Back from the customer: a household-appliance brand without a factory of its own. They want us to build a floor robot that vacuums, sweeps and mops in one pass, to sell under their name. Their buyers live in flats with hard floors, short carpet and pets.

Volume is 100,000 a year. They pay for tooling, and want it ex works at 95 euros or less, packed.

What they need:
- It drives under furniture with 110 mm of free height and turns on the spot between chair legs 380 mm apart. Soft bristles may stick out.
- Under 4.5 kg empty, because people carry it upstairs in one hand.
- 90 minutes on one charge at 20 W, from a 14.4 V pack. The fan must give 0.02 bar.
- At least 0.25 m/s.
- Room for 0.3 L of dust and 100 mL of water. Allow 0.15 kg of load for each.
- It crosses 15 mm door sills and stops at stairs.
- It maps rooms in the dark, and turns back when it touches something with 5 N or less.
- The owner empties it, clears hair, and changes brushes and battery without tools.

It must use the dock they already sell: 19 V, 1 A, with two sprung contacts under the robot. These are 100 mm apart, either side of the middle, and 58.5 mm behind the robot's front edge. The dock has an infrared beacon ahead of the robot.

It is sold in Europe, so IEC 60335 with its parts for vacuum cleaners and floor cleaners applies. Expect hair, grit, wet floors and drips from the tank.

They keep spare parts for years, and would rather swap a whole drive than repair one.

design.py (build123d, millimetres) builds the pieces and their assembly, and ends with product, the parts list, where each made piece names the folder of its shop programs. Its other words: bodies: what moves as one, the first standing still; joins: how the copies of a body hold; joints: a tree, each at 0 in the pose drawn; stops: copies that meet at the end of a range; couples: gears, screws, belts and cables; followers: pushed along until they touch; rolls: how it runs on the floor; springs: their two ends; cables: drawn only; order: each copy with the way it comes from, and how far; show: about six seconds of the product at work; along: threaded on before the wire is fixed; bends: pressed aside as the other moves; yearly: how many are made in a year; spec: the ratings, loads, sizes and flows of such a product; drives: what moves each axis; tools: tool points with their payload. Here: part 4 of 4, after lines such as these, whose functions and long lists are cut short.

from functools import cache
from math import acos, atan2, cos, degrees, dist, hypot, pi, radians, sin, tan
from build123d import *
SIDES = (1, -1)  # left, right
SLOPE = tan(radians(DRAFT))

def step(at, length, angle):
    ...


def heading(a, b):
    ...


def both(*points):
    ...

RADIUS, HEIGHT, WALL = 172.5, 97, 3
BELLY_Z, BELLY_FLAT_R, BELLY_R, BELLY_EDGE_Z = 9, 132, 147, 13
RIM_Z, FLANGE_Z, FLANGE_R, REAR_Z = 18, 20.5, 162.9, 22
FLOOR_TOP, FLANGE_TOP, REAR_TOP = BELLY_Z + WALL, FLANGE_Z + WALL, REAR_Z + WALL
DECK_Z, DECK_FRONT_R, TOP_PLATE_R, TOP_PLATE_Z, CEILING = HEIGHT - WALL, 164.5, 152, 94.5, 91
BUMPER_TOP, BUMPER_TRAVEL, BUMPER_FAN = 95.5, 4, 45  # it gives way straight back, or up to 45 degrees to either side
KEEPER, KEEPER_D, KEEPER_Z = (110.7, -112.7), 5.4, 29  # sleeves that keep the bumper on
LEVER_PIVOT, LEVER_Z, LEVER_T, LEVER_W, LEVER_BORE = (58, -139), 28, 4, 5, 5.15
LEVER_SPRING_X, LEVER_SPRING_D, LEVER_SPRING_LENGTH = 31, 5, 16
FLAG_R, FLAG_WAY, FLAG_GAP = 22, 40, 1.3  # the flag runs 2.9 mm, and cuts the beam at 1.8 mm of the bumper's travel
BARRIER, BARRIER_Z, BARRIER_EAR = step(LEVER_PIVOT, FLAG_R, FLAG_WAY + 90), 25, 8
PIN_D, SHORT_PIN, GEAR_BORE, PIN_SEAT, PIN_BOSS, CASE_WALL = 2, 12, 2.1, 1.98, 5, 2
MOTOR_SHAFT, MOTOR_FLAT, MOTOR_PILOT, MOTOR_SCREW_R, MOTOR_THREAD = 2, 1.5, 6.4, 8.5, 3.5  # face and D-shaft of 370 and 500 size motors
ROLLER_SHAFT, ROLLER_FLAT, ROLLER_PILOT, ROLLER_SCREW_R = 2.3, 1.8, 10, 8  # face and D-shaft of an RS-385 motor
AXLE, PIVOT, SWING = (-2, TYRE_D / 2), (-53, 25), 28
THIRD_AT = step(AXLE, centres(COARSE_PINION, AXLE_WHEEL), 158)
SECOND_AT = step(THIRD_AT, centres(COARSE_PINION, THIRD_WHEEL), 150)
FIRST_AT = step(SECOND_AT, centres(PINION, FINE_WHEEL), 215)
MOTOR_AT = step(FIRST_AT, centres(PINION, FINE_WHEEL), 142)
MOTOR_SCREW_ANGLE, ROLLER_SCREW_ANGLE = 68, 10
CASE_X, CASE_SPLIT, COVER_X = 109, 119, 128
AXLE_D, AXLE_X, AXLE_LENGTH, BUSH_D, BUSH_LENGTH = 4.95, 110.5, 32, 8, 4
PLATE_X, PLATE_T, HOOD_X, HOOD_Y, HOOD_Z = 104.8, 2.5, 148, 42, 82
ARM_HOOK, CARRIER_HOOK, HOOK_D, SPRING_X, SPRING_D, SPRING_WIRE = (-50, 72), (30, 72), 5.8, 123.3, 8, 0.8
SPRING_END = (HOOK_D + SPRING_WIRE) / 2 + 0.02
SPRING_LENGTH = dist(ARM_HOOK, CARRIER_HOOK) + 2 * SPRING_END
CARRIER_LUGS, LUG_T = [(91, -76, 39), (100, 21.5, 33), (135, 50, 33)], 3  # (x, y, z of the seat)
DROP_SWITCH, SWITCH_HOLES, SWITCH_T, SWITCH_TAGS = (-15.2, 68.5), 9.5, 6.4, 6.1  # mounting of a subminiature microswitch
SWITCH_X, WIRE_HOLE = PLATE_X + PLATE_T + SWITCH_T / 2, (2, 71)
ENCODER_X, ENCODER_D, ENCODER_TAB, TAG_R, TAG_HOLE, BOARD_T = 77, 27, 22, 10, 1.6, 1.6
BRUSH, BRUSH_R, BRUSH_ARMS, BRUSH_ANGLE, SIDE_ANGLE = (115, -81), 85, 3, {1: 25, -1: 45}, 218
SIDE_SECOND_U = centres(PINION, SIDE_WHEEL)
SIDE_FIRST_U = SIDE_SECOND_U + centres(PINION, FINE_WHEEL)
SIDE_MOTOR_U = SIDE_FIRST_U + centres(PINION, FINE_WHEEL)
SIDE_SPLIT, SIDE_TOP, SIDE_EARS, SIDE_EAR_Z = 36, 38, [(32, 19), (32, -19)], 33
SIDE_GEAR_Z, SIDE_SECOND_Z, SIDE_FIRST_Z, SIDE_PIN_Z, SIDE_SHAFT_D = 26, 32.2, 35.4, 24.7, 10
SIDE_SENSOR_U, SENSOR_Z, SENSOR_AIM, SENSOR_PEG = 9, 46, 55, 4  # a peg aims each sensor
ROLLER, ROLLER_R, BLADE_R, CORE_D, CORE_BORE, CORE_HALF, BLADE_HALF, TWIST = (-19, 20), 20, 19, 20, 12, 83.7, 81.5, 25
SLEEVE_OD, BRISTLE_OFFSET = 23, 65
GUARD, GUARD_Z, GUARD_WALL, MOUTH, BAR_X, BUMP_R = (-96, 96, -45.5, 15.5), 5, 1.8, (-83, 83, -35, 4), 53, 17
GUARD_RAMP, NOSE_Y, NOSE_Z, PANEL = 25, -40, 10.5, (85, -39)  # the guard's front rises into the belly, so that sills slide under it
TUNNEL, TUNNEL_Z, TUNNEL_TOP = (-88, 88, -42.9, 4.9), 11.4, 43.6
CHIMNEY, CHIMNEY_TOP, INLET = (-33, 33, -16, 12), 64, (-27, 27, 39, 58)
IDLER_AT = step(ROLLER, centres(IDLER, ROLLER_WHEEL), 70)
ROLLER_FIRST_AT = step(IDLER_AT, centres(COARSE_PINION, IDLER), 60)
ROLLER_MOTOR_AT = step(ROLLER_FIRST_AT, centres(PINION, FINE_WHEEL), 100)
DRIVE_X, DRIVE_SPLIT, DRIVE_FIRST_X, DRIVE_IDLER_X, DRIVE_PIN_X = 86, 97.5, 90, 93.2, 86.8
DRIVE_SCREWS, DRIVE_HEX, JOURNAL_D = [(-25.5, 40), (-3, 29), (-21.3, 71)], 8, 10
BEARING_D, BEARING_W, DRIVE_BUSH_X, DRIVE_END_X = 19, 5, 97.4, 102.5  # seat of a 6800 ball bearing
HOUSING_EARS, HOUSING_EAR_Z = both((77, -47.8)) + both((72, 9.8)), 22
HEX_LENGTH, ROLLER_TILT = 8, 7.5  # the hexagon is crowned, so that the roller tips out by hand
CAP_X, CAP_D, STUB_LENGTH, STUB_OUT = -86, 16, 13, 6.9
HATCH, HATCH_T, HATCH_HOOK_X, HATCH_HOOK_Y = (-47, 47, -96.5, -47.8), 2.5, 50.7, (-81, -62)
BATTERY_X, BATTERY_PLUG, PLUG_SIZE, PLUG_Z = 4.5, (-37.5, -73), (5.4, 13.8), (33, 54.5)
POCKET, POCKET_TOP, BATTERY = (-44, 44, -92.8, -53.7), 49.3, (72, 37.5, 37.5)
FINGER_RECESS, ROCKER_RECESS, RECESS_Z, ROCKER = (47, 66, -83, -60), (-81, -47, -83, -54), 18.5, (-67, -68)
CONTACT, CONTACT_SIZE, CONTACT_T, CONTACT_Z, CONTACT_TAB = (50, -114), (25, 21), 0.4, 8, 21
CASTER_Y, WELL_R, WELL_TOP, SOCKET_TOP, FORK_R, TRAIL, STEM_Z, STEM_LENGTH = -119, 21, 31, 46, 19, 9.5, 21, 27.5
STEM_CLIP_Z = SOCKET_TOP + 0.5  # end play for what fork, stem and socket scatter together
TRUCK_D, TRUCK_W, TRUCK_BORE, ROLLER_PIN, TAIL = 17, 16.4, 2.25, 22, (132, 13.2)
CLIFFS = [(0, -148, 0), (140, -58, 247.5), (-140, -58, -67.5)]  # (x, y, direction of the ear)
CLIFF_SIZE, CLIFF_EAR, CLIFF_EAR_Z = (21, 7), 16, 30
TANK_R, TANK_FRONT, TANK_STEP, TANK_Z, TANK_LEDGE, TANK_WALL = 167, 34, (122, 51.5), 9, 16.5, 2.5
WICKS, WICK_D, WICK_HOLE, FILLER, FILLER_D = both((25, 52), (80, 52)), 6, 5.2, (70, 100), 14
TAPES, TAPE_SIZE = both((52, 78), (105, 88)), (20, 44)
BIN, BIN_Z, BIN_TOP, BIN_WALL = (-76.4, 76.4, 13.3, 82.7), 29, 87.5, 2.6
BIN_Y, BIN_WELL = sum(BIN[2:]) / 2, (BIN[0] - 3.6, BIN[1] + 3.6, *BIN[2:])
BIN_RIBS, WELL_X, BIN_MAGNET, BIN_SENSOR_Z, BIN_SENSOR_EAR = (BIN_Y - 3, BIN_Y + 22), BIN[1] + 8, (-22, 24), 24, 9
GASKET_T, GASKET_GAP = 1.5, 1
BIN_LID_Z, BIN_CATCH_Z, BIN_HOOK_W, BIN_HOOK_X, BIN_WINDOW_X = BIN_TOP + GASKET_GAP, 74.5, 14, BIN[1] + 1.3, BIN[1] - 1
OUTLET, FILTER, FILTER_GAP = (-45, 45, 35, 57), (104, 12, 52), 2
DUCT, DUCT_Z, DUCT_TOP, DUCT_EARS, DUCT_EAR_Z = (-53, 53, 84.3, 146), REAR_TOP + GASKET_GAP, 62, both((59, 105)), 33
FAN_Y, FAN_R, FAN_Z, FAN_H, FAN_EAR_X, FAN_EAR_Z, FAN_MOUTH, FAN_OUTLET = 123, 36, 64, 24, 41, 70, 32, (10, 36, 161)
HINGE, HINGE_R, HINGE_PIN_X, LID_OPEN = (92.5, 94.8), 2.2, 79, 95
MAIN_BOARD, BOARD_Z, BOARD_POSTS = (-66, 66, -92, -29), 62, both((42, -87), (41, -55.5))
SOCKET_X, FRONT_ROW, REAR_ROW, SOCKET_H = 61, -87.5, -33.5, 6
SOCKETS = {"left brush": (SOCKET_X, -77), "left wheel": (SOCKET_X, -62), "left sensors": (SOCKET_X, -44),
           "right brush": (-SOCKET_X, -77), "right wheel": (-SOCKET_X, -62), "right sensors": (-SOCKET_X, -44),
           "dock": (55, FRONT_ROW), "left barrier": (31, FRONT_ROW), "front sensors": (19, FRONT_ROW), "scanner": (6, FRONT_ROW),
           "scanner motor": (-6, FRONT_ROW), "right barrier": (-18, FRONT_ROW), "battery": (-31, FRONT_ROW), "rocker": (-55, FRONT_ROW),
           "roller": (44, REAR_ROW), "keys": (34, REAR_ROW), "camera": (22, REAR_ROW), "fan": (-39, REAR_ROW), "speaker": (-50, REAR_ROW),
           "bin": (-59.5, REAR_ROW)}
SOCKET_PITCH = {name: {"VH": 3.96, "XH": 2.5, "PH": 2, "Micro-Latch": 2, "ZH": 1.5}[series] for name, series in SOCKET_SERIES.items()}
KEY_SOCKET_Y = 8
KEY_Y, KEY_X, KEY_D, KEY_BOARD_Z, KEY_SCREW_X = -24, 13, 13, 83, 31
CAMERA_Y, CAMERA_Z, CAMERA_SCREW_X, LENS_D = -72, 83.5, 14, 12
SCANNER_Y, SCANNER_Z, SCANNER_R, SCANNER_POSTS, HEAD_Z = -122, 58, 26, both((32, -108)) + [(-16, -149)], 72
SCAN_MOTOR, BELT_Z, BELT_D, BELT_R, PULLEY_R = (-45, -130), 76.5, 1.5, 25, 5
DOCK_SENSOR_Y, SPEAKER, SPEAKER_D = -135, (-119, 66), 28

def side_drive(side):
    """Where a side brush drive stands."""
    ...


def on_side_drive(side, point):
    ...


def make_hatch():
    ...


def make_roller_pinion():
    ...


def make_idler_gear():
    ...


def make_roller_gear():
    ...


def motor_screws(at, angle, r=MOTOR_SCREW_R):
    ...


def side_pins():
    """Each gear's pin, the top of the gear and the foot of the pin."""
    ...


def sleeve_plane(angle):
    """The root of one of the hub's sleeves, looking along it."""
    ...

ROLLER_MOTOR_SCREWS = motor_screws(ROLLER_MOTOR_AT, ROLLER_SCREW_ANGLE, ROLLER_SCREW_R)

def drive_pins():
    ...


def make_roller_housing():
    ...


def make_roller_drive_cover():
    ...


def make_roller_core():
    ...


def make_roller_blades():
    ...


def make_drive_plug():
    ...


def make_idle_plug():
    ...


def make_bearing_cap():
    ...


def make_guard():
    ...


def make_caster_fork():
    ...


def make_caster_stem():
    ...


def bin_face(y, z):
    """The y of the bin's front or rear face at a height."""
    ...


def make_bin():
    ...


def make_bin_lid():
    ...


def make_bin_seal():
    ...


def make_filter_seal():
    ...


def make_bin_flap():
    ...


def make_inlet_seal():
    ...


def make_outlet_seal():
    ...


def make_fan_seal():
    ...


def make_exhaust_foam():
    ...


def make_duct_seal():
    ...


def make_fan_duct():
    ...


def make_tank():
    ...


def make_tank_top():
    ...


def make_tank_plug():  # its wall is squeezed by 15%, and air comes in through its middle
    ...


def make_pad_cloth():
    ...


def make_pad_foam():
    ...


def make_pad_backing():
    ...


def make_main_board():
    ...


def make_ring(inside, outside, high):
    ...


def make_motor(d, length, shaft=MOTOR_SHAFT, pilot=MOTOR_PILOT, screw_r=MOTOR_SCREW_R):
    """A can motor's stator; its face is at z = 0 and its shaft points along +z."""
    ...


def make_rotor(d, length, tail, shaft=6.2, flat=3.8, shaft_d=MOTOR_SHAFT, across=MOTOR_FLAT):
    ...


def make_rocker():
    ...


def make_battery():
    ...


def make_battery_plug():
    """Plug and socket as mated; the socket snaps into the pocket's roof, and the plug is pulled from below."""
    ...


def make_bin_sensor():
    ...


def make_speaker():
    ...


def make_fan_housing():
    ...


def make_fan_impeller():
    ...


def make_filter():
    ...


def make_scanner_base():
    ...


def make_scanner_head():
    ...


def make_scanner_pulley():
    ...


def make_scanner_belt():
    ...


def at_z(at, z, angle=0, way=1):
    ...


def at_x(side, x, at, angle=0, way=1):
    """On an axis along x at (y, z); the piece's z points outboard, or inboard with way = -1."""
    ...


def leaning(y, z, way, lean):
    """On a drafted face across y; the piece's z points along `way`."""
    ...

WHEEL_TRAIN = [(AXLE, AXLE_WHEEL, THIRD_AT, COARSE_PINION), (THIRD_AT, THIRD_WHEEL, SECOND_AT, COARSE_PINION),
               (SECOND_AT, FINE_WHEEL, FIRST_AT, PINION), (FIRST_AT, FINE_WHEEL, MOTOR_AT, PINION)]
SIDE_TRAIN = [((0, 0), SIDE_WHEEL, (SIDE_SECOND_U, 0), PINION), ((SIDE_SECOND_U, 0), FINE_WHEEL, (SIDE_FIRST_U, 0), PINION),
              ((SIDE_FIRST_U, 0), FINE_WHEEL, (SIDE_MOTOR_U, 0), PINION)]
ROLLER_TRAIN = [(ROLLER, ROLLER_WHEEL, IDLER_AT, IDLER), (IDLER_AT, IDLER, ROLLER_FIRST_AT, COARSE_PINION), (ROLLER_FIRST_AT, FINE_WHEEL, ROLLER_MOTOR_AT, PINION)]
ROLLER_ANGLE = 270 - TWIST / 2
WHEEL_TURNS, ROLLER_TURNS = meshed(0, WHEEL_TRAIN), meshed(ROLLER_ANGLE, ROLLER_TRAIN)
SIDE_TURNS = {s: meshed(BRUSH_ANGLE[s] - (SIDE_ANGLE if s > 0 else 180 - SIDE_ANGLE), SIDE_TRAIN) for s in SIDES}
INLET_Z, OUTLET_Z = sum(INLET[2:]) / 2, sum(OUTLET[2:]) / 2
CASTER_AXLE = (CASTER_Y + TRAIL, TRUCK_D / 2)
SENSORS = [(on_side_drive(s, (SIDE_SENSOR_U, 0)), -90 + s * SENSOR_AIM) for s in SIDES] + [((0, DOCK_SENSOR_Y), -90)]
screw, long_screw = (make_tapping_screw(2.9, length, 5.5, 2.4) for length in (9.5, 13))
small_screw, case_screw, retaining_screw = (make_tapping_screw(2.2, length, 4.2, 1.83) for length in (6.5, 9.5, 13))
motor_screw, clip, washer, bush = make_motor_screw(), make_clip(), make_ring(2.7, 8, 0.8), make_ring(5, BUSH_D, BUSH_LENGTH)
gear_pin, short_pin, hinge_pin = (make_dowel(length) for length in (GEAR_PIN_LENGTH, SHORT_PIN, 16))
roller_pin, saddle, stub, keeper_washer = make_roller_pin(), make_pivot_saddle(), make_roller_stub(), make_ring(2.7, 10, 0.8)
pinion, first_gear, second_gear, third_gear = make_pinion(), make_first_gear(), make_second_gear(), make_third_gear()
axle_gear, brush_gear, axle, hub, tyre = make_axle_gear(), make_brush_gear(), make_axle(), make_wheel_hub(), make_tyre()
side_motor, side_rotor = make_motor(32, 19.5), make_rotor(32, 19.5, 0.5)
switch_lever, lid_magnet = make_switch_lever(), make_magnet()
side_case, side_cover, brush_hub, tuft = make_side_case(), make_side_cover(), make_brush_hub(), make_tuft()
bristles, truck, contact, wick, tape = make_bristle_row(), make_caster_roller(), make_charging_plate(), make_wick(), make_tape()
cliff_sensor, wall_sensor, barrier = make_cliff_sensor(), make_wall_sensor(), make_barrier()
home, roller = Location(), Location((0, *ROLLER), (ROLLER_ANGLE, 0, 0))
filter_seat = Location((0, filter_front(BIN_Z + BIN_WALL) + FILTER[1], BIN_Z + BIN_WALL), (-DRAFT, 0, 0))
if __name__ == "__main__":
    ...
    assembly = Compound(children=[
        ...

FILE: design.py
        *[side_drive(s) * at_z((SIDE_MOTOR_U, 0), SIDE_TOP, SIDE_TURNS[s][2], -1) * side_rotor for s in SIDES],  # Side rotor
        *[side_drive(s) * at_z(at, SIDE_SPLIT, 0, -1) * motor_screw for at in motor_screws((SIDE_MOTOR_U, 0), 90) for s in SIDES],  # Side motor screw
        *[side_drive(s) * at_z((SIDE_MOTOR_U, 0), SIDE_FIRST_Z + 0.2, SIDE_TURNS[s][2], -1) * pinion for s in SIDES],  # Pinion
        *[side_drive(s) * at_z(at, z, SIDE_TURNS[s][k], -1) * first_gear for k, (at, z, _) in enumerate(side_pins()) for s in SIDES],  # First gear
        *[at_z((s * BRUSH[0], BRUSH[1]), SIDE_GEAR_Z, BRUSH_ANGLE[s]) * brush_gear for s in SIDES],  # Brush gear
        *[at_z((s * BRUSH[0], BRUSH[1]), 0, BRUSH_ANGLE[s]) * brush_hub for s in SIDES],  # Brush hub
        *[at_z((s * BRUSH[0], BRUSH[1]), 0, BRUSH_ANGLE[s] + k * 360 / BRUSH_ARMS) * tuft for k in range(BRUSH_ARMS) for s in SIDES],  # Tuft
        home * make_roller_housing(),  # Roller housing-1
        *[at_z(at, HOUSING_EAR_Z + LUG_T) * screw for at in HOUSING_EARS],  # Housing screw
        home * make_roller_drive_cover(),  # Roller drive cover-1
        *[at_x(1, DRIVE_SPLIT + CASE_WALL + 0.5, at) * case_screw for at in DRIVE_SCREWS],  # Drive screw
        *[at_x(1, DRIVE_PIN_X, at) * short_pin for at, _, _ in drive_pins()],  # Roller gear pin
        at_x(1, DRIVE_X, ROLLER_MOTOR_AT, ROLLER_SCREW_ANGLE) * make_motor(27.7, 38, ROLLER_SHAFT, ROLLER_PILOT, ROLLER_SCREW_R),  # Roller motor-1
        at_x(1, DRIVE_X, ROLLER_MOTOR_AT, ROLLER_TURNS[2]) * make_rotor(27.7, 38, 0.5, 7.5, 3.8, ROLLER_SHAFT, ROLLER_FLAT),  # Roller rotor-1
        *[at_x(1, DRIVE_X + CASE_WALL, at) * motor_screw for at in ROLLER_MOTOR_SCREWS],  # Roller motor screw
        at_x(1, DRIVE_FIRST_X - 0.3, ROLLER_MOTOR_AT, ROLLER_TURNS[2]) * make_roller_pinion(),  # Roller pinion-1
        at_x(1, DRIVE_FIRST_X, ROLLER_FIRST_AT, ROLLER_TURNS[1]) * second_gear,  # Second gear-3
        at_x(1, DRIVE_IDLER_X, IDLER_AT, ROLLER_TURNS[0]) * make_idler_gear(),  # Idler gear-1
        at_x(1, DRIVE_IDLER_X, ROLLER, ROLLER_ANGLE) * make_roller_gear(),  # Roller gear-1
        at_x(1, DRIVE_X + CASE_WALL, ROLLER) * make_ring(13.3, BEARING_D, BEARING_W),  # Bearing outer ring-1
        at_x(1, DRIVE_X + CASE_WALL, ROLLER) * make_ring(JOURNAL_D, 12.9, BEARING_W),  # Bearing inner ring-1
        roller * make_roller_core(),  # Roller core-1
        roller * make_roller_blades(),  # Roller blades-1
        *[roller * Rot(angle, 0, 0) * bristles for angle in (0, 180)],  # Bristle row
        at_x(1, CORE_HALF, ROLLER, ROLLER_ANGLE) * make_drive_plug(),  # Drive plug-1
        at_x(-1, CORE_HALF, ROLLER) * make_idle_plug(),  # Idle plug-1
        at_x(-1, CORE_HALF + STUB_OUT - STUB_LENGTH, ROLLER) * stub,  # Roller stub-1
        at_x(1, DRIVE_BUSH_X + BUSH_LENGTH - 0.2 - STUB_LENGTH, ROLLER) * stub,  # Roller stub-2
        at_x(-1, -CAP_X, ROLLER) * bush,  # Bush-5
        at_x(1, DRIVE_BUSH_X, ROLLER) * bush,  # Bush-6
        at_x(-1, -CAP_X, ROLLER) * make_bearing_cap(),  # Bearing cap-1
        home * make_guard(),  # Guard-1
        at_z((0, CASTER_Y), 0) * make_caster_fork(),  # Caster fork-1
        at_z((0, CASTER_Y), STEM_Z) * make_caster_stem(),  # Caster stem-1
        at_z((0, CASTER_Y), STEM_CLIP_Z, 180) * clip,  # Stem clip-1
        *[at_x(1, 0, at) * truck for at in (CASTER_AXLE, TAIL)],  # Caster roller
        *[at_x(1, -ROLLER_PIN / 2, at) * roller_pin for at in (CASTER_AXLE, TAIL)],  # Roller pin
        home * make_hatch(),  # Hatch-1
        at_z((BATTERY_X, sum(POCKET[2:]) / 2), BELLY_Z + HATCH_T) * make_battery(),  # Battery-1
        at_z(BATTERY_PLUG, 0) * make_battery_plug(),  # Battery plug-1
        at_z(ROCKER, RECESS_Z, 90, -1) * make_rocker(),  # Rocker-1
        *[at_z(at, CONTACT_Z - CONTACT_T) * contact for at in both(CONTACT)],  # Charging plate
        *[at_z(c, FLANGE_TOP, c[2]) * cliff_sensor for c in CLIFFS],  # Cliff sensor
        *[at_z(step(c, CLIFF_EAR, c[2]), CLIFF_EAR_Z + 1.6) * small_screw for c in CLIFFS],  # Cliff screw
        *[at_z(at, SENSOR_Z, angle) * wall_sensor for at, angle in SENSORS],  # Wall sensor
        *[at_z(at, SENSOR_Z + 1.6) * small_screw for at, _ in SENSORS],  # Sensor screw
        at_z(SPEAKER, CEILING, 0, -1) * make_speaker(),  # Speaker-1
        at_z((0, 0), BOARD_Z) * make_main_board(),  # Main board-1
        *[at_z(at, BOARD_Z + BOARD_T) * screw for at in BOARD_POSTS],  # Board screw
        at_z((0, SCANNER_Y), SCANNER_Z) * make_scanner_base(),  # Scanner base-1
        at_z((0, SCANNER_Y), HEAD_Z) * make_scanner_head(),  # Scanner head-1
        *[at_z(at, SCANNER_Z + LUG_T) * screw for at in SCANNER_POSTS],  # Scanner screw
        at_z(SCAN_MOTOR, HEAD_Z - CASE_WALL, 90) * make_motor(24.4, 12.5),  # Scanner motor-1
        at_z(SCAN_MOTOR, HEAD_Z - CASE_WALL) * make_rotor(24.4, 12.5, 0.5, 8.5, 0),  # Scanner rotor-1
        *[at_z(at, HEAD_Z) * motor_screw for at in motor_screws(SCAN_MOTOR, 90)],  # Scanner motor screw
        at_z(SCAN_MOTOR, BELT_Z) * make_scanner_pulley(),  # Scanner pulley-1
        at_z((0, SCANNER_Y), BELT_Z, heading((0, SCANNER_Y), SCAN_MOTOR)) * make_scanner_belt(),  # Scanner belt-1
        at_z(BIN_MAGNET, BIN_SENSOR_Z) * make_bin_sensor(),  # Bin sensor-1
        at_z(step(BIN_MAGNET, BIN_SENSOR_EAR, 0), BIN_SENSOR_Z + 1.6) * small_screw,  # Sensor screw-4
        home * make_bin(),  # Bin-1
        at_z(BIN_MAGNET, BIN_Z + 0.05) * lid_magnet,  # Bin magnet-1
        home * make_bin_lid(),  # Bin lid-1
        at_z((0, 0), BIN_LID_Z - GASKET_T) * make_bin_seal(),  # Bin seal-1
        leaning(bin_face(BIN[2], INLET_Z) + BIN_WALL, INLET_Z, 1, 1) * make_bin_flap(),  # Bin flap-1
        filter_seat * make_filter(),  # Filter-1
        filter_seat * Location((0, 0, FILTER[2] / 2), (-90, 0, 0)) * make_filter_seal(),  # Filter seal-1
        leaning(CHIMNEY[3] - (INLET_Z - TUNNEL_Z) * SLOPE, INLET_Z, 1, 1) * make_inlet_seal(),  # Inlet seal-1
        leaning(DUCT[2] + (OUTLET_Z - DUCT_Z) * SLOPE, OUTLET_Z, -1, 1) * make_outlet_seal(),  # Outlet seal-1
        home * make_fan_duct(),  # Fan duct-1
        at_z((0, 0), DUCT_Z - GASKET_T) * make_duct_seal(),  # Duct seal-1
        *[at_z(at, DUCT_EAR_Z + LUG_T) * screw for at in DUCT_EARS],  # Duct screw
        at_z((0, FAN_Y), DUCT_TOP) * make_fan_seal(),  # Fan seal-1
        at_z((0, FAN_Y), FAN_Z) * make_fan_housing(),  # Fan housing-1
        at_z((0, FAN_Y), FAN_Z) * make_fan_impeller(),  # Fan impeller-1
        *[at_z(at, FAN_EAR_Z + LUG_T) * screw for at in both((FAN_EAR_X, FAN_Y))],  # Fan screw
        Location((sum(FAN_OUTLET[:2]) / 2, FAN_OUTLET[2], FAN_Z + FAN_H / 2), (-90, 0, 0)) * make_exhaust_foam(),  # Exhaust foam-1
        home * make_tank(),  # Tank-1
        home * make_tank_top(),  # Tank top-1
        at_z(FILLER, TANK_LEDGE + TANK_WALL) * make_tank_plug(),  # Tank plug-1
        *[at_z(at, TANK_Z - 1) * wick for at in WICKS],  # Wick
        *[at_z(at, TANK_Z - 0.5) * tape for at in TAPES],  # Hook tape
        *[at_z(at, TANK_Z - 1) * tape for at in TAPES],  # Loop tape
        home * make_pad_backing(),  # Pad backing-1
        home * make_pad_foam(),  # Pad foam-1
        home * make_pad_cloth(),  # Pad cloth-1
    ])
    assembly.location = Rot(0, 0, 180)


# The product

BLACK, GLOSS, GREY, WHITE, BLUE = "#2a2827 plastic", "#1b1a1a plastic", "#cbcacd plastic", "#efece2 plastic", "#2b86ad plastic"
UP, DOWN, FRONT, REAR, LEFT, RIGHT = [0, 0, 1], [0, 0, -1], [0, -1, 0], [0, 1, 0], [1, 0, 0], [-1, 0, 0]
HANDS = [(1, 1, "left"), (2, -1, "right")]  # number of the copy, side, name


def made(finishes):
    return {name: {"folder": name.lower().replace(" ", "_"), "material": material, "finish": finish}
            for (material, finish), names in finishes.items() for name in names.split(", ")}


def bought(name, finish, grams, material="ABS", **more):
    return {"bought": name, "finish": finish, "material": material, "grams": grams, **more}


def motor(piece, name, can, rotor, screw_r=MOTOR_SCREW_R):
    holes = [{"male": False, "d": 2.5, "pitch": 0.45, "from": [x, y, 0], "to": [x, y, -MOTOR_THREAD]} for x, y in motor_screws((0, 0), 0, screw_r)]
    return {f"{piece} motor": bought(name, "zinc steel", can, "steel", threads=holes), f"{piece} rotor": bought(name, "steel", rotor, "steel")}


def copies(name, count, first=1, stride=1):
    return [f"{name}-{first + k * stride}" for k in range(count)]


def stood(point):
    """A point or direction of the drawings, as the assembly stands."""
    return [-point[0], -point[1], point[2]]


def put(what, way=None, travel=None, path=None, **more):
    more |= {"from": stood(way), "travel": travel} if way else {"path": [stood(move) for move in path]} if path else {}
    return {"put": what if isinstance(what, list) else [what], **more}


def group(name, *steps):
    return {"group": name, "steps": list(steps)}


def joint(name, on, at, axis, **more):
    return {"name": name, "type": "hinge", "on": on, "moves": name, "at": stood(at), "axis": stood(axis), **more}


def geared(train, joints, pairs):
    """Each shaft of a train follows the one before it."""
    return [{"follows": follows, "drive": drive, "ratio": -gear[1] / mate[1], "between": list(pair)}
            for (_, gear, _, mate), drive, follows, pair in zip(train, joints, joints[1:], pairs)]


SCANNER_UNIT, FAN_UNIT = "laser triangulation scanner 5 V 1.5 W with bearing and inductive link", "brushless blower motor with fan impeller and driver, 14.4 V 15 W, 18000 rpm, 2 kPa"
SWITCH_UNIT = "lever microswitch 20 x 10 x 6.4, 1 A"
pieces = made({
    ("PC-ABS", BLACK): "Chassis, Left carrier, Right carrier, Roller housing, Roller drive cover, Side case, Side cover, Fan duct, Wheel hub",
    ("PC-ABS", GLOSS): "Top shell, Lid",
    ("PC", GLOSS): "Top plate",
    ("ABS", BLACK): "Hatch, Bumper, Bumper strip, Roller core, Drive plug, Idle plug",
    ("PC", "#101014 plastic"): "Lower window, Upper window",
    ("PA6-GF30", BLACK): "Left gear case, Right gear case, Left gear cover, Right gear cover, Pivot saddle",
    ("acetal (POM)", WHITE): "First gear, Third gear, Idler gear, Bumper lever",
    ("PA6", WHITE): "Pinion, Roller pinion, Second gear, Axle gear, Brush gear, Roller gear",
    ("acetal (POM)", BLACK): "Caster fork",
    ("PA6", "#3b3938 plastic"): "Caster roller",
    ("ABS", GREY): "Guard, Bearing cap",
    ("PP", GREY): "Brush hub",
    ("TPE", "#403e3a rubber"): "Tyre",
    ("TPE", "#3a2c8f rubber"): "Roller blades",
    ("ABS", "clear"): "Bin, Bin lid",
    ("ABS", BLUE): "Tank, Tank top",
    ("silicone", "dark grey rubber"): "Tank plug, Keypad",
    ("rubber EPDM", "dark grey rubber"): "Bin flap",
    ("foam", "dark grey foam"): "Inlet seal, Outlet seal, Bin seal, Filter seal, Duct seal, Fan seal, Exhaust foam, Pad foam",
    ("felt", "white felt"): "Wick",
    ("fabric", "#8fc0dc fabric"): "Pad cloth",
    ("fabric", "#d3dfe6 fabric"): "Pad backing",
    ("bolt steel 23MnB4", "nickel"): "Axle, Pivot pin, Caster stem, Roller stub",
    ("stainless steel 304", "steel"): "Roller pin",
    ("spring steel", "zinc steel"): "Suspension spring, Lever spring",
    ("brass C260", "nickel"): "Charging plate",
    ("FR4", "green"): "Main board, Key board, Encoder board",
}) | {name: {"bought": size} for size, names in {
    "TAPPING 2.9x9.5": "Shell screw, Carrier screw, Housing screw, Board screw, Scanner screw, Duct screw, Fan screw",
    "TAPPING 2.9x13": "Side screw, Saddle screw",
    "TAPPING 2.2x6.5": "Top screw, Keeper screw, Lever screw, Barrier screw, Cliff screw, Sensor screw, Hook screw, Side case screw",
    "TAPPING 2.2x9.5": "Case screw, Drive screw, Tie screw", "TAPPING 2.2x13": "Retaining screw",
    "ISO7045 M2.5x5": "Wheel motor screw, Side motor screw, Roller motor screw, Scanner motor screw",
    "ISO2338 2x18": "Wheel gear pin", "ISO2338 2x12": "Side gear pin, Roller gear pin", "ISO2338 2x16": "Hinge pin",
    "DIN6799 3.2": "Pivot clip, Stem clip", "MAGNET 5x3": "Lid magnet, Shell magnet, Bin magnet",
    "BEARING 6800": "Bearing outer ring, Bearing inner ring",  # with rubber seals, 2RS
}.items() for name in names.split(", ")} | {
    **motor("Wheel", "brushed DC motor 370, 12 V 3 W, 4500 rpm, with rear shaft", 38, 15),
    **motor("Side", "brushed DC motor 500, 12 V 1 W, 4800 rpm", 33, 12),
    **motor("Roller", "brushed DC motor 385, 14.4 V 7 W, 8000 rpm", 56, 24, ROLLER_SCREW_R),
    **motor("Scanner", "brushed DC motor 300, 5 V 0.3 W, 1700 rpm", 16, 6),
    **{f"{use} washer": bought("washer DIN 9021 M2.5", "zinc steel", 0.3, "steel") for use in ("Lever", "Hook")},
    "Keeper washer": bought("washer 2.7 x 10 x 0.8", "zinc steel", 0.5, "steel"),
    "Bush": bought("sintered bronze bush 5 x 8 x 4", "bronze", 0.9, "sintered bronze"),
    "Encoder magnet": bought("encoder disc 17 x 3 with 10 poles, of plastic-bonded ferrite", "#2f2f31 plastic", 3, "ferrite"),
    "Drop switch": bought(SWITCH_UNIT, BLACK, 2), "Drop switch lever": bought(SWITCH_UNIT, "steel", 0.1, "stainless steel 304", flexible=True),
    "Rocker": bought("snap-in rocker switch 21 x 15, 6 A", "#d42a22 plastic", 4),
    "Battery": bought("lithium-ion battery pack 4S 18650, 14.4 V 2200 mAh, with protection and thermistor", "#2f6fc4 plastic", 200),
    "Battery plug": bought("three-way 4.2 mm plug with snap-in socket, 9 A", WHITE, 3, "PA6"),
    "Cliff sensor": bought("infrared reflex cliff sensor 3.3 V", "#4b4947 plastic", 4),
    "Wall sensor": bought("infrared wall and dock sensor 3.3 V", BLACK, 3),
    "Light barrier": bought("slotted optical switch 3.3 V", BLACK, 1),
    "Bin sensor": bought("Hall switch 3.3 V in a housing", BLACK, 1),
    "Camera": bought("USB camera module 5 V 0.5 W", GLOSS, 8),
    "Speaker": bought("speaker 28 mm 8 ohm 1 W", "zinc steel", 12, "steel"),
    "Scanner base": bought(SCANNER_UNIT, BLACK, 33), "Scanner head": bought(SCANNER_UNIT, BLACK, 25),
    "Scanner pulley": bought("round-belt pulley 10 mm for a 2 mm shaft", WHITE, 0.4, "acetal (POM)"),
    "Scanner belt": bought("round drive belt 1.5 mm, stretched on by 8%", "black rubber", 0.4, "rubber NBR"),
    "Fan housing": bought(FAN_UNIT, BLACK, 80), "Fan impeller": bought(FAN_UNIT, WHITE, 15),  # with the motor's rotor
    "Filter": bought("pleated HEPA filter 104 x 52 x 12 with mesh", WHITE, 25),
    "Tuft": bought("tuft of nylon bristles", "#eeeae4 plastic", 0.5, "PA6", flexible=True),
    "Bristle row": bought("row of nylon bristle knots", "#33322e plastic", 4, "PA6"),
    "Hook tape": bought("hook-and-loop tape 20 mm", "white fabric", 0.3, "fabric"),
    "Loop tape": bought("hook-and-loop tape 20 mm", "white fabric", 0.3, "fabric"),
}
pieces["Charging plate"]["set"] = True

bodies = {
    "frame": ["Chassis-1"],
    "bumper": ["Bumper-1", "Lower window-1", "Upper window-1", "Bumper strip-1", *copies("Keeper washer", 2), *copies("Keeper screw", 2), *copies("Tie screw", 2)],
    "roller": ["Roller core-1", "Roller blades-1", *copies("Bristle row", 2), "Drive plug-1", "Idle plug-1", *copies("Roller stub", 2), "Roller gear-1", "Bearing inner ring-1"],
    "roller idler": ["Idler gear-1"], "roller first gear": ["Second gear-3"], "roller rotor": ["Roller rotor-1", "Roller pinion-1"],
    "caster": ["Caster fork-1", "Caster stem-1", "Stem clip-1", "Roller pin-1"], "caster roller": ["Caster roller-1"], "tail roller": ["Caster roller-2"],
    "scanner": ["Scanner head-1"], "scanner rotor": ["Scanner rotor-1", "Scanner pulley-1"], "fan": ["Fan impeller-1"],
    "lid": ["Lid-1", *copies("Hinge pin", 2), *copies("Lid magnet", 2)], "bin": ["Bin-1", "Bin lid-1", "Bin seal-1", "Bin flap-1", "Filter-1", "Filter seal-1", "Bin magnet-1"],
}
joints = [
    joint("bumper", "frame", (0, KEEPER[1], FLANGE_Z), REAR, type="slide", range=[0, BUMPER_TRAVEL]),
    joint("roller", "frame", (0, *ROLLER), LEFT), joint("roller idler", "frame", (DRIVE_IDLER_X, *IDLER_AT), LEFT),
    joint("roller first gear", "frame", (DRIVE_FIRST_X, *ROLLER_FIRST_AT), LEFT), joint("roller rotor", "frame", (DRIVE_X, *ROLLER_MOTOR_AT), LEFT),
    joint("caster", "frame", (0, CASTER_Y, WELL_TOP), UP), joint("caster roller", "caster", (0, *CASTER_AXLE), LEFT), joint("tail roller", "frame", (0, *TAIL), LEFT),
    joint("scanner", "frame", (0, SCANNER_Y, HEAD_Z), UP), joint("scanner rotor", "frame", (*SCAN_MOTOR, HEAD_Z), UP), joint("fan", "frame", (0, FAN_Y, FAN_Z + 18), UP),
    # Magnets keep the lid shut with 9 N, and the bin under it; open, it leans on its stop
    joint("lid", "frame", (0, *HINGE), RIGHT, range=[0, LID_OPEN], holds_by="hand"),
    joint("bin", "frame", (0, BIN_Y, BIN_Z), UP, type="slide", range=[0, 70], comes_out=True, holds_by="hand", after={"lid": LID_OPEN}),
]
couples = geared(ROLLER_TRAIN, ["roller", "roller idler", "roller first gear", "roller rotor"],
                 [("Idler gear-1", "Roller gear-1"), ("Second gear-3", "Idler gear-1"), ("Roller pinion-1", "Second gear-3")])
couples += [{"follows": "scanner rotor", "drive": "scanner", "between": ["Scanner pulley-1", "Scanner head-1"], "belt": "Scanner belt-1"}]
drives = [
    {"joint": "roller", "by": ["Roller motor-1", "Roller rotor-1"], "rated": 0.04, "peak": 0.2, "speed": 7800},
    {"joint": "scanner", "by": ["Scanner motor-1", "Scanner rotor-1"], "rated": 0.003, "peak": 0.01, "speed": 2000},
    {"joint": "fan", "by": ["Fan housing-1", "Fan impeller-1"], "rated": 0.006, "peak": 0.012, "speed": 108000},
]
stops = [{"joint": "bumper", "at": at, "between": ["Bumper strip-1", "Chassis-1"]} for at in (0, BUMPER_TRAVEL)]
stops += [{"joint": "lid", "at": at, "between": ["Lid-1", "Top shell-1"]} for at in (0, LID_OPEN)]
# The top plate lies on transfer tape, the flap is glued along its upper edge only, and the tank is welded by ultrasound
# Tufts and bristle knots are pressed into drilled holes, each under a wire staple that is not drawn
joins = [
    ["Top plate-1", "Top shell-1", "glue"], ["Lower window-1", "Bumper-1", "glue"], ["Upper window-1", "Bumper-1", "glue"], ["Bumper strip-1", "Bumper-1", "snap"],
    ["Hatch-1", "Chassis-1", "snap"], ["Guard-1", "Chassis-1", "snap"], ["Tank-1", "Chassis-1", "snap"], ["Rocker-1", "Chassis-1", "snap"], ["Speaker-1", "Top shell-1", "glue"],
    ["Roller blades-1", "Roller core-1", "overmould"], ["Drive plug-1", "Roller core-1", "glue"], ["Idle plug-1", "Roller core-1", "glue"], ["Roller stub-1", "Idle plug-1", "press"],
    ["Bush-5", "Bearing cap-1", "press"], ["Roller pinion-1", "Roller rotor-1", "press"], ["Scanner pulley-1", "Scanner rotor-1", "press"],
    ["Bearing outer ring-1", "Roller housing-1", "press"], ["Bearing inner ring-1", "Roller gear-1", "press"], ["Roller stub-2", "Roller gear-1", "press"],
    ["Bush-6", "Roller drive cover-1", "press"], ["Bin magnet-1", "Bin-1", "glue"],
    ["Caster stem-1", "Caster fork-1", "press"], ["Stem clip-1", "Caster stem-1", "snap"], ["Roller pin-1", "Caster fork-1", "snap"], ["Roller pin-2", "Chassis-1", "snap"],
    ["Battery plug-1", "Chassis-1", "snap"], ["Bin seal-1", "Bin lid-1", "glue"], ["Filter seal-1", "Filter-1", "glue"], ["Duct seal-1", "Fan duct-1", "glue"],
    ["Bin lid-1", "Bin-1", "snap"], ["Bin flap-1", "Bin-1", "glue"], ["Inlet seal-1", "Roller housing-1", "glue"], ["Outlet seal-1", "Fan duct-1", "glue"],
    ["Fan seal-1", "Fan duct-1", "glue"], ["Exhaust foam-1", "Fan housing-1", "glue"], ["Tank top-1", "Tank-1", "weld"], ["Tank plug-1", "Tank top-1", "press"],
    ["Pad cloth-1", "Pad backing-1", "sew"], ["Pad foam-1", "Pad backing-1", "glue"],
    *[[c, "Tank-1", "press"] for c in copies("Wick", 4)], *[[c, "Tank-1", "glue"] for c in copies("Hook tape", 4)], *[[c, "Pad backing-1", "sew"] for c in copies("Loop tape", 4)],
]
followers, springs, bends, bench = [], [], [], []

for n, s, hand in HANDS:
    carrier, case, cover = (f"{hand.title()} {part}-1" for part in ("carrier", "gear case", "gear cover"))
    own = lambda name, count=1, skip=0: copies(name, count, n + skip, 2)
    one = lambda name, skip=0: f"{name}-{n + skip}"
    out, inward = [s, 0, 0], [-s, 0, 0]
    arm, lever_name = f"{hand} suspension", f"{hand} lever"
    wheel_shafts = [f"{hand} {shaft}" for shaft in ("wheel", "third gear", "second gear", "first gear", "wheel rotor")]
    brush_shafts = [f"{hand} {shaft}" for shaft in ("brush", "brush second gear", "brush first gear", "brush rotor")]
    bodies[arm] = [case, cover, one("Wheel motor"), one("Encoder board"), *own("Case screw", 3), *own("Wheel motor screw", 2), *own("Wheel gear pin", 3), *own("Bush", 2),
                   one("Hook washer"), one("Hook screw")]
    bodies[lever_name] = own("Bumper lever")
    bodies |= dict(zip(wheel_shafts, ([one("Axle"), one("Axle gear"), one("Wheel hub"), one("Tyre")], own("Third gear"), own("Second gear"), own("First gear"),
                                      [one("Wheel rotor"), one("Pinion"), one("Encoder magnet")])))
    bodies |= dict(zip(brush_shafts, ([one("Brush gear"), one("Brush hub"), *own("Tuft", BRUSH_ARMS)], own("First gear", 1, 2), own("First gear", 1, 4), [one("Side rotor"), one("Pinion", 2)])))
    joints += [joint(arm, "frame", (s * CASE_SPLIT, *PIVOT), RIGHT, range=[0, SWING], lifted=True, holds_by="load"),
               joint(lever_name, "frame", (s * LEVER_PIVOT[0], LEVER_PIVOT[1], LEVER_Z + LEVER_T / 2), [0, 0, -s], range=[0, 9])]
    joints += [joint(name, arm, (s * CASE_SPLIT, *at), LEFT) for name, at in zip(wheel_shafts, (AXLE, THIRD_AT, SECOND_AT, FIRST_AT, MOTOR_AT))]
    joints += [joint(name, "frame", (*on_side_drive(s, (u, 0)), SIDE_SECOND_Z), [0, 0, -s]) for name, u in zip(brush_shafts, (0, SIDE_SECOND_U, SIDE_FIRST_U, SIDE_MOTOR_U))]
    couples += geared(WHEEL_TRAIN, wheel_shafts, [(one("Third gear"), one("Axle gear")), (one("Second gear"), one("Third gear")),
                                                  (one("First gear"), one("Second gear")), (one("Pinion"), one("First gear"))])
    couples += geared(SIDE_TRAIN, brush_shafts, [(one("First gear", 2), one("Brush gear")), (one("First gear", 4), one("First gear", 2)), (one("Pinion", 2), one("First gear", 4))])
    drives += [{"joint": wheel_shafts[0], "by": [one("Wheel motor"), one("Wheel rotor")], "rated": 0.15, "peak": 0.5, "speed": 480},
               {"joint": brush_shafts[0], "by": [one("Side motor"), one("Side rotor")], "rated": 0.03, "peak": 0.1, "speed": 960}]
    stops += [{"joint": arm, "at": at, "between": [case, carrier]} for at in (0, SWING)]
    followers += [{"joint": lever_name, "between": [one("Bumper lever"), "Bumper strip-1"], "toward": -1}]
    tip, far = (s * LEVER_SPRING_X, LEVER_PIVOT[1] + LEVER_W / 2, LEVER_Z + LEVER_T / 2), (s * SPRING_X, CARRIER_HOOK[0] + SPRING_END, CARRIER_HOOK[1])
    springs += [{"copy": one("Suspension spring"), "from": [arm, stood((far[0], far[1] - SPRING_LENGTH, far[2]))], "to": ["frame", stood(far)]},
                {"copy": one("Lever spring"), "from": [lever_name, stood(tip)], "to": ["frame", stood((tip[0], tip[1] + LEVER_SPRING_LENGTH, tip[2]))]}]
    bends += [[c, one("Tyre")] for c in own("Tuft", BRUSH_ARMS)] + [[one("Drop switch lever"), case]]
    joins += [[one("Pivot pin"), carrier, "press"], [one("Pivot clip"), one("Pivot pin"), "snap"],
              [one("Bush"), case, "press"], [one("Bush", 2), cover, "press"], *[[c, case, "press"] for c in own("Wheel gear pin", 3)],
              [one("Axle gear"), one("Axle"), "press"], [one("Wheel hub"), one("Axle"), "press"], [one("Tyre"), one("Wheel hub"), "overmould"],
              [one("Pinion"), one("Wheel rotor"), "press"], [one("Encoder magnet"), one("Wheel rotor"), "press"], [one("Encoder board"), one("Wheel motor"), "solder"],
              [one("Pinion", 2), one("Side rotor"), "press"], *[[c, one("Side case"), "press"] for c in own("Side gear pin", 2)],
              [one("Brush hub"), one("Brush gear"), "snap"], *[[c, one("Brush hub"), "press"] for c in own("Tuft", BRUSH_ARMS)],
              [one("Hinge pin"), "Lid-1", "press"], [one("Charging plate"), "Chassis-1", "stake"], [one("Bristle row"), "Roller core-1", "press"],
              [one("Roller gear pin"), "Roller housing-1", "press"], [one("Lid magnet"), "Lid-1", "glue"], [one("Shell magnet"), "Top shell-1", "glue"]]
    bench += [
        group(f"{hand} axle", put(one("Axle")), put(one("Axle gear"), out, 25)),
        group(f"{hand} cover", put(cover), put(one("Bush", 2), inward, 15)),
        group(f"{hand} tyre", put(one("Wheel hub")), put(one("Tyre"), in_place="poured")),
        group(f"{hand} arm", put(case), put([one("Wheel motor"), one("Wheel rotor")], inward, 15), put(own("Wheel motor screw", 2), out, 20), put(one("Pinion"), out, 20),
              put([one("Bush"), *own("Wheel gear pin", 3)], out, 20), put(one("First gear"), out, 20), put(one("Second gear"), out, 20), put(one("Third gear"), out, 20),
              put(f"@{hand} axle", out, 20), put(f"@{hand} cover", out, 30), put(own("Case screw", 3), inward, 25)),
        group(f"{hand} module", put(carrier), put(one("Pivot pin"), inward, 45), put([one("Drop switch"), one("Drop switch lever")], out, 45),
              put(one("Retaining screw"), out, 45), put(f"@{hand} arm", out, 85),
              put(one("Pivot clip"), [0, -cos(radians(20)), -sin(radians(20))], 15), put(one("Suspension spring"), out, 35),
              put(own("Hook washer", 2), out, 30), put(own("Hook screw", 2), out, 30), put(f"@{hand} tyre", out, 25),
              put(one("Encoder board"), inward, 12), put(one("Encoder magnet"), inward, 8)),
        group(f"{hand} side motor", put(one("Side cover")), put([one("Side motor"), one("Side rotor")], UP, 15), put(own("Side motor screw", 2), DOWN, 12), put(one("Pinion", 2), DOWN, 12)),
        group(f"{hand} side gears", put(one("Side case")), put([*own("Side gear pin", 2), one("Brush gear")], UP, 30), put(one("First gear", 2), UP, 15), put(one("First gear", 4), UP, 15)),
        group(f"{hand} side drive", put(f"@{hand} side gears"), put(f"@{hand} side motor", UP, 20), put(own("Side case screw", 2), UP, 30)),
        group(f"{hand} brush", put(one("Brush hub")),
              *[put(c, list(sleeve_plane(BRUSH_ANGLE[s] + k * 360 / BRUSH_ARMS).z_dir), 14) for k, c in enumerate(own("Tuft", BRUSH_ARMS))]),
        group(f"{hand} lever", put(one("Bumper lever")), put(one("Lever spring"), REAR, 20)),
    ]

order = bench + [
    group("cap", put("Bearing cap-1"), put("Bush-5", LEFT, 10)),
    group("roller", put("Roller core-1"), put("Roller blades-1", in_place="poured"),
          *[put(f"Bristle row-{n}", [0, *step((0, 0), s, ROLLER_ANGLE + BRISTLE_OFFSET)], 20) for n, s, _ in HANDS],
          put("Drive plug-1", LEFT, 15), put("Idle plug-1", RIGHT, 15), put("Roller stub-1", RIGHT, 15), put("@cap", RIGHT, 12)),
    group("roller gear", put("Roller gear-1"), put("Roller stub-2", LEFT, 15)), group("drive cover", put("Roller drive cover-1"), put("Bush-6", RIGHT, 10)),
    group("roller module", put("Roller housing-1"), put(["Roller motor-1", "Roller rotor-1"], path=[[-8, 0, 0], [0, 0, 30]]),
          put(copies("Roller motor screw", 2) + copies("Roller gear pin", 2), LEFT, 20), put(["Bearing outer ring-1", "Bearing inner ring-1"], LEFT, 15),
          put("Roller pinion-1", LEFT, 15), put("Second gear-3", LEFT, 15), put("Idler gear-1", LEFT, 15),
          put("@roller gear", LEFT, 25), put("@drive cover", LEFT, 12), put(copies("Drive screw", 3), LEFT, 15), put("Inlet seal-1", REAR, 10)),
    group("caster roller", put("Caster roller-1"), put("Roller pin-1", LEFT, 25)),
    group("tail roller", put("Caster roller-2"), put("Roller pin-2", LEFT, 25)),
    group("caster", put("Caster fork-1"), put("Caster stem-1", UP, 15), put("@caster roller", DOWN, 20)),
    group("fan", put("Fan duct-1"), put("Duct seal-1", DOWN, 10), put("Outlet seal-1", FRONT, 10), put("Fan seal-1", UP, 15), put(["Fan housing-1", "Fan impeller-1"], UP, 20),
          put(copies("Fan screw", 2), UP, 30), put("Exhaust foam-1", REAR, 10)),
    group("scanner", put(["Scanner base-1", "Scanner head-1"]), put(["Scanner motor-1", "Scanner rotor-1"], DOWN, 25), put(copies("Scanner motor screw", 2), UP, 20),
          put("Scanner pulley-1", UP, 15), put("Scanner belt-1", in_place="wound")),
    group("bumper", put("Bumper-1"), put(["Lower window-1", "Upper window-1"], REAR, 180)),
    group("filter", put("Filter-1"), put("Filter seal-1", REAR, 10)), group("bin lid", put("Bin lid-1"), put("Bin seal-1", DOWN, 25)),
    group("bin", put("Bin-1"), put("Bin magnet-1", DOWN, 10), put("Bin flap-1", path=[[0, 5, 0], [0, 0, 60]]), put("@filter", [0, SLOPE, 1], 65), put("@bin lid", UP, 25)),
    group("lid", put("Lid-1"), put("Hinge pin-1", LEFT, 12), put("Hinge pin-2", RIGHT, 12), put(copies("Lid magnet", 2), DOWN, 10)),
    group("top", put("Top shell-1"), put(["Keypad-1", "Camera-1", "Speaker-1"], DOWN, 75), put("Key board-1", DOWN, 75), put(copies("Top screw", 4), DOWN, 75),
          put(copies("Shell magnet", 2), UP, 12), put("@lid", UP, 12), put("Top plate-1", UP, 12)),
    group("pad", put("Pad backing-1"), put("Pad foam-1", DOWN, 10), put("Pad cloth-1", DOWN, 12)),
    group("tank", put("Tank-1"), put(copies("Wick", 4), DOWN, 10), put("Tank top-1", UP, 25), put("Tank plug-1", UP, 25),
          put(copies("Hook tape", 4) + copies("Loop tape", 4), DOWN, 10), put("@pad", DOWN, 12)),
    put("Chassis-1"), put(copies("Charging plate", 2) + ["Rocker-1"], DOWN, 35), put(copies("Cliff sensor", 3) + ["Battery plug-1"], UP, 70), put(copies("Cliff screw", 3), UP, 70),
    put("@caster", DOWN, 50), put("Stem clip-1", LEFT, 12), put("@tail roller", DOWN, 25),
    put("@left side drive", UP, 80), put("@right side drive", UP, 80), put(copies("Side screw", 4), UP, 65),
    put("@roller module", UP, 90), put(copies("Housing screw", 4), UP, 75),
    put("@left module", UP, 90), put("@right module", UP, 90), put(copies("Carrier screw", 6), UP, 65),
    *[put(f"Pivot saddle-{n}", path=[[0, 0, 15], [3 * s, 0, 0], [0, 0, 55]]) for n, s, _ in HANDS], put(copies("Saddle screw", 2), UP, 70),
    put("@fan", UP, 70), put(copies("Duct screw", 2), UP, 65),
    put(copies("Light barrier", 2) + copies("Wall sensor", 3) + ["Bin sensor-1"], UP, 70), put(copies("Barrier screw", 2) + copies("Sensor screw", 4), UP, 70),
    put("@bumper", FRONT, 180), put("Bumper strip-1", DOWN, 40), put(copies("Keeper washer", 2), UP, 70), put(copies("Keeper screw", 2) + copies("Tie screw", 2), UP, 75),
    put("@left lever", UP, 70), put("@right lever", UP, 70), put(copies("Lever washer", 2), UP, 70), put(copies("Lever screw", 2), UP, 75),
    put("Main board-1", UP, 40), put(copies("Board screw", 4), UP, 45), put("@scanner", UP, 50), put(copies("Scanner screw", 3), UP, 50),
    put("@bin", UP, 75), put("@top", UP, 85), put(copies("Shell screw", 8), DOWN, 95),
    # What follows is changed from outside, without a tool
    put("@roller", turn={"at": stood((CORE_HALF, ROLLER[0], ROLLER[1] - 3)), "axis": stood(FRONT), "angle": ROLLER_TILT}, path=[[-5.5, 0, -5.5 * tan(radians(ROLLER_TILT))], [0, 0, -45]]),
    put("Battery-1", DOWN, 55), put("Hatch-1", DOWN, 30),
    put("Guard-1", turn={"at": stood((0, GUARD[2], BELLY_Z + 0.2)), "axis": stood(RIGHT), "angle": GUARD_RAMP}, path=[[0, *step((0, 0), 2, -GUARD_RAMP)], [0, 0, -35]]),
    put("@tank", DOWN, 40), put("@left brush", DOWN, 40), put("@right brush", DOWN, 40),
]


def wires(colours, points, first, across, d, end="frame", skip=0, into=None):
    """Wires that leave a plug along `first`, `across` apart, and run side by side through these points.

    skip: the ways of the plug that the last wire passes over; into: from one way to the next of a plug at the far end."""
    points = [*map(Vector, points)]
    ways = [w.normalized() for w in (Vector(first), *[(b - a).normalized() + (c - b).normalized() for a, b, c in zip(points, points[1:], points[2:])], points[-1] - points[-2])]
    spread = [Vector(across)]
    for w in ways[1:]:
        spread.append((spread[-1] - w * spread[-1].dot(w)).normalized() * (d + 0.05))
    if into:
        spread[-1] = Vector(into)
    colours = colours.split()
    runs = [[point + side * (k - (len(colours) - 1) / 2) for point, side in zip(points, spread)] for k in range(len(colours))]
    runs[-1][0] += spread[0] * skip
    return [{"d": d, "finish": f"{colour} rubber", "through": [[end if point is run[-1] else "frame", stood(tuple(point)), stood(tuple(w))] for point, w in zip(run, ways)]}
            for colour, run in zip(colours, runs)]


def loom(colours, socket, *way, pin=0, d=1.1, **ends):
    """Wires that rise from one of the main board's sockets; pin: their middle, in pitches from the socket's."""
    x, y = SOCKETS[socket]
    across = Vector(REAR if abs(x) == SOCKET_X else LEFT) * SOCKET_PITCH[socket]
    return wires(colours, [Vector(x, y, BOARD_Z + BOARD_T + SOCKET_H) + across * pin, *way], UP, across, d, **ends)


# Rails. Battery 14.4 V, 5.2 A peak, through its protection, a 7 A fuse and the rocker, which cuts every drive. The dock's 19 V, 1 A charges it
# in three hours through a fuse, a diode and a charger chip that limits current, voltage and temperature by itself. A converter, fed by battery
# or dock, gives 5 V, 1.5 A (scanner and camera behind a switch, speaker), a regulator 3.3 V, 0.6 A (controller, mapping and radio module, gyro,
# keys; sensors and encoders behind a switch). Each wheel motor has a bridge that is set to 0.53 A (0.5 N m at the wheel), and its eight-way
# socket carries motor, encoder and drop switch. Side brushes (0.3 A each) and roller (1.5 A) have a low-side switch and a shunt each, scanner
# motor and speaker a switch; the fan (1.1 A) has its own driver and takes supply, speed and tacho. Cliff, wall, bumper and bin sensors and the
# shunts go to inputs of the controller, which stops the drives; without the bin, fan and roller stand still.
# The motors' watts are their maxima. Standard mode takes 19 W (fan 7, roller 4, wheels 3, brushes 1, sensors and logic 4) and runs for
# 95 minutes; full power takes 37 W and runs for 50.
# The looms to the encoder boards and the key board join like pin numbers. Each cliff sensor shares a four-way plug with a wall sensor: their red
# leads are crimped together in way 1, their black ones in way 2, and each white one has a way of its own. A motor's red lead is on its rail.
# The looms to the top shell and the battery's lead have a loop, so that these lift clear before they are unplugged.
SENSOR_WIRES, DATA_WIRES = "red black white", "red black white blue"
cables = [
    *loom("red white black", "battery", (-30, -92, 81), (-27, -100, 74), (-26, -98, 60), (-26, -88, 57), (-28, -77, 57.5), (-34, -73, 58), (*BATTERY_PLUG, PLUG_Z[1]), d=1.6),
    *wires("red white black", [(*BATTERY_PLUG, PLUG_Z[0]), (-38.5, -72, 24), (-38.5, -64, 17), (-38.5, -59.5, 25), (-38, -60, 37), (BATTERY_X - BATTERY[0] / 2, -61, 42)], DOWN, (0, 4.2, 0), 1.6),
    *loom("red", "dock", (56, -92, 77), (57, -99, 70), (55, -103, 30), (CONTACT[0], CONTACT[1] + 8, CONTACT_Z + WALL + CONTACT_T), pin=0.5, d=1.4),
    *loom("black", "dock", (54, -92, 77), (53, -99, 68), (44, -99, 43), (20, -98.5, 39), (-20, -98.5, 39), (-35, -99, 39), (-46, -101, 29), (-CONTACT[0], CONTACT[1] + 8, CONTACT_Z + WALL + CONTACT_T), pin=-0.5, d=1.4),
    *loom(DATA_WIRES, "scanner", (10, -90, 80), (22, -95, 82), (29, -102, 71), (22.5, -109, 66), d=0.9),
    *loom(SENSOR_WIRES, "front sensors", (17, -91, 76), (16, -94.5, 70), (15, -95, 56), (12, -120, 52), (8, -136, 52), (5, -142, 51), pin=-0.5, d=0.9),
    *loom(SENSOR_WIRES, "front sensors", (22, -91, 76), (22, -96, 72), (21, -98, 54), (17, -124, 46), (12, -142, 42), (8, CLIFFS[0][1], FLANGE_TOP + 12), pin=-0.5, skip=1, d=0.9),
    *loom(DATA_WIRES, "fan", (-43, -28, 78), (-65, -12, 78), (-88, 2, 77), (-90.7, 22, 76), (-90.7, 58, 76), (-90, 90, 76), (-64, 100, 76), (-40, 100, 79), (-28.5, 101, 79)),
    *loom(SENSOR_WIRES, "bin", (-58, -27, 75), (-48, -11, 64), (-37, 2, 50), (-35.5, 8, 37), (-35.3, 12.5, 27), (-33, 21, 25.5), (BIN_MAGNET[0] - 5, BIN_MAGNET[1], BIN_SENSOR_Z + 2), d=0.9),
    *loom("red black", "speaker", (-54, -30, 77), (-72, -14, 73), (-93, 3, 73), (-99, 44, 75), (-99, 72, 75), (-99, 100, 75), (-110, 103, 75), (-122, 97, 74),
          (-135, 82, 74), (-137, 69, 73), (-125, 64, 73), (*SPEAKER, CEILING - 8), d=0.9),
    *loom(DATA_WIRES, "keys", (31, -29, 75), (14, -26, 72), (-25, -23, 70), (-45, -21, 64), (-66, -20, 58), (-73, -12, 57), (-64, -4, 57), (-45, -2, 70), (-22, -3, 71),
          (-5, -10, 70.5), (0, KEY_Y + KEY_SOCKET_Y, KEY_BOARD_Z - SOCKET_H), d=0.9, into=(SOCKET_PITCH["keys"], 0, 0)),
    *loom(DATA_WIRES, "camera", (26, -38, 77), (41, -42, 78), (50, -49, 78), (40, -56, 78), (0, -52, 78), (-34, -50, 78), (-45, -59, 79), (-33, -68, 78.5), (-7, -68, 75.5),
          (0, CAMERA_Y + 3, CAMERA_Z - 3), d=0.9),
]
for way, colour in ((1, "black"), (-1, "red")):
    tag = step(ROLLER_MOTOR_AT, way * TAG_R, ROLLER_SCREW_ANGLE)
    cables += [*loom(colour, "roller", (42 + way, -29, 76 + way), (37.5, tag[0] - 4, 73 + way), (39, tag[0] - 1, tag[1] + 1.5), (DRIVE_X - 41.4, *tag), pin=way / 2, d=1.4),
               *loom(colour, "rocker", (-56 + way, -92, 81), (-57 + way, -99, 71), (-59 + way, -95, 54), (-65 + way, ROCKER[1] - 8 + 3 * way, 45), (ROCKER[0], ROCKER[1] + 3.5 * way, RECESS_Z + 17.1), pin=way / 2, d=1.6),
               *loom(colour, "scanner motor", (-11, -91, 81 + way), (-30, -100, 84 + way), (-42, -103, 68), (-42 + way, -110, 50), (-44, SCAN_MOTOR[1] + way * TAG_R + 3, 48.5),
                     (SCAN_MOTOR[0], SCAN_MOTOR[1] + way * TAG_R, HEAD_Z - CASE_WALL - 15.9), pin=way / 2, d=0.9)]
for _, s, hand in HANDS:
    on = lambda *points: [(s * x, y, z) for x, y, z in points]
    plug = step(MOTOR_AT, ENCODER_TAB, MOTOR_SCREW_ANGLE + 90)
    sensor = step(*SENSORS[s < 0][:1], 11, SENSORS[s < 0][1])
    cables += [*loom("blue green red yellow green blue", f"{hand} wheel", *on((63, -68, 80), (70, -83, 84), (78, -97, 76), (79.5, -92, 66), (79.5, *plug)), end=f"{hand} suspension", pin=-1, d=0.9,
                     into=(0, *step((0, 0), -s * SOCKET_PITCH[f"{hand} wheel"], MOTOR_SCREW_ANGLE))),
               *loom(SENSOR_WIRES, f"{hand} sensors", *on((66, -48, 80), (82, -70, 81), (104, -86, 68)), (*sensor, SENSOR_Z + 7), pin=-0.5, skip=1, d=0.9),
               *loom(SENSOR_WIRES, f"{hand} sensors", *on((68, -45, 81.5), (88, -66, 83.5), (116, -80, 75), (136, -69, 60), (*CLIFFS[1][:2], FLANGE_TOP + 12)), pin=-0.5, d=0.9),
               *loom(SENSOR_WIRES, f"{hand} barrier", *on((34, -91, 78), (46, -99, 75), (50, -106, 56), (49, -119, 43), (*step(BARRIER, 4.7, FLAG_WAY - 90), BARRIER_Z + 9)), d=0.9)]
    for way, colour, other in ((1, "black", "green"), (-1, "red", "yellow")):
        # The right brush's motor is poled the other way, so that both sweep inward
        tag, (y, z) = on_side_drive(s, (SIDE_MOTOR_U, s * way * TAG_R)), WIRE_HOLE
        cables += [*loom(colour, f"{hand} brush", *on((62 + way, -84, 77), (65 + way, -98, 76)), (tag[0] - s, tag[1] + 1, 68), (*tag, SIDE_TOP + 22.9), pin=way / 2),
                   *loom(other, f"{hand} wheel", *on((66, -54 + way, 78), (84, -32 + way, 82), (98, -8 + way, 81), (101.5, y - 1, z + 4 + way), (PLATE_X + 1.2, y + 0.5, z + way),
                                                     (SWITCH_X, y - 3, DROP_SWITCH[1] + 1 + 4 * way), (SWITCH_X, DROP_SWITCH[0] + SWITCH_TAGS, DROP_SWITCH[1] + 8 * way)), pin=3 + way / 2)]

product = {
    "name": "Robot vacuum and mop",
    "yearly": 100000,
    "pieces": pieces, "bodies": bodies, "joins": joins, "joints": joints, "stops": stops, "couples": couples, "followers": followers,
    "springs": springs, "bends": bends, "drives": drives, "cables": cables, "order": order,
    "tools": [{"on": "Bin-1", "at": stood((0, BIN_Y, BIN_Z + 20)), "payload_kg": 0.15}, {"on": "Tank-1", "at": stood((0, 90, TANK_Z + 5)), "payload_kg": 0.15}],
    # Both wheels drive, and it steers by their difference
    "rolls": {"along": stood(FRONT), "wheels": [["left wheel", "Tyre-1"], ["right wheel", "Tyre-2"], ["caster roller", "Caster roller-1"]], "driven_by": "left wheel"},
    "show": [{"move": {"scanner": 720, "fan": 1440}, "seconds": 1, "steady": True},
             {"move": {"left wheel": 360, "right wheel": 360, "left brush": 720, "right brush": 720, "roller": 1800, "scanner": 2880, "fan": 5760}, "seconds": 3, "steady": True},
             {"move": {"bumper": BUMPER_TRAVEL}, "seconds": 0.3},
             {"move": {"bumper": 0, "left wheel": 240, "right wheel": 240, "left brush": 900, "right brush": 900, "roller": 2200, "caster": 180}, "seconds": 1},
             {"move": {"lid": LID_OPEN}, "seconds": 0.8}, {"move": {"bin": 60}, "seconds": 0.8}],
    "spec": {"size": [None, None, HEIGHT], "grams": 3860, "volts": 14.4, "watts": 20, "run_hours": 1.5,
             "flows": [{"of": "air", "bar": 0.02, "in": stood((0, MOUTH[3] - 2, TUNNEL_Z)), "out": stood((sum(FAN_OUTLET[:2]) / 2, FAN_OUTLET[2] - 3, FAN_Z + FAN_H / 2))}]},
}
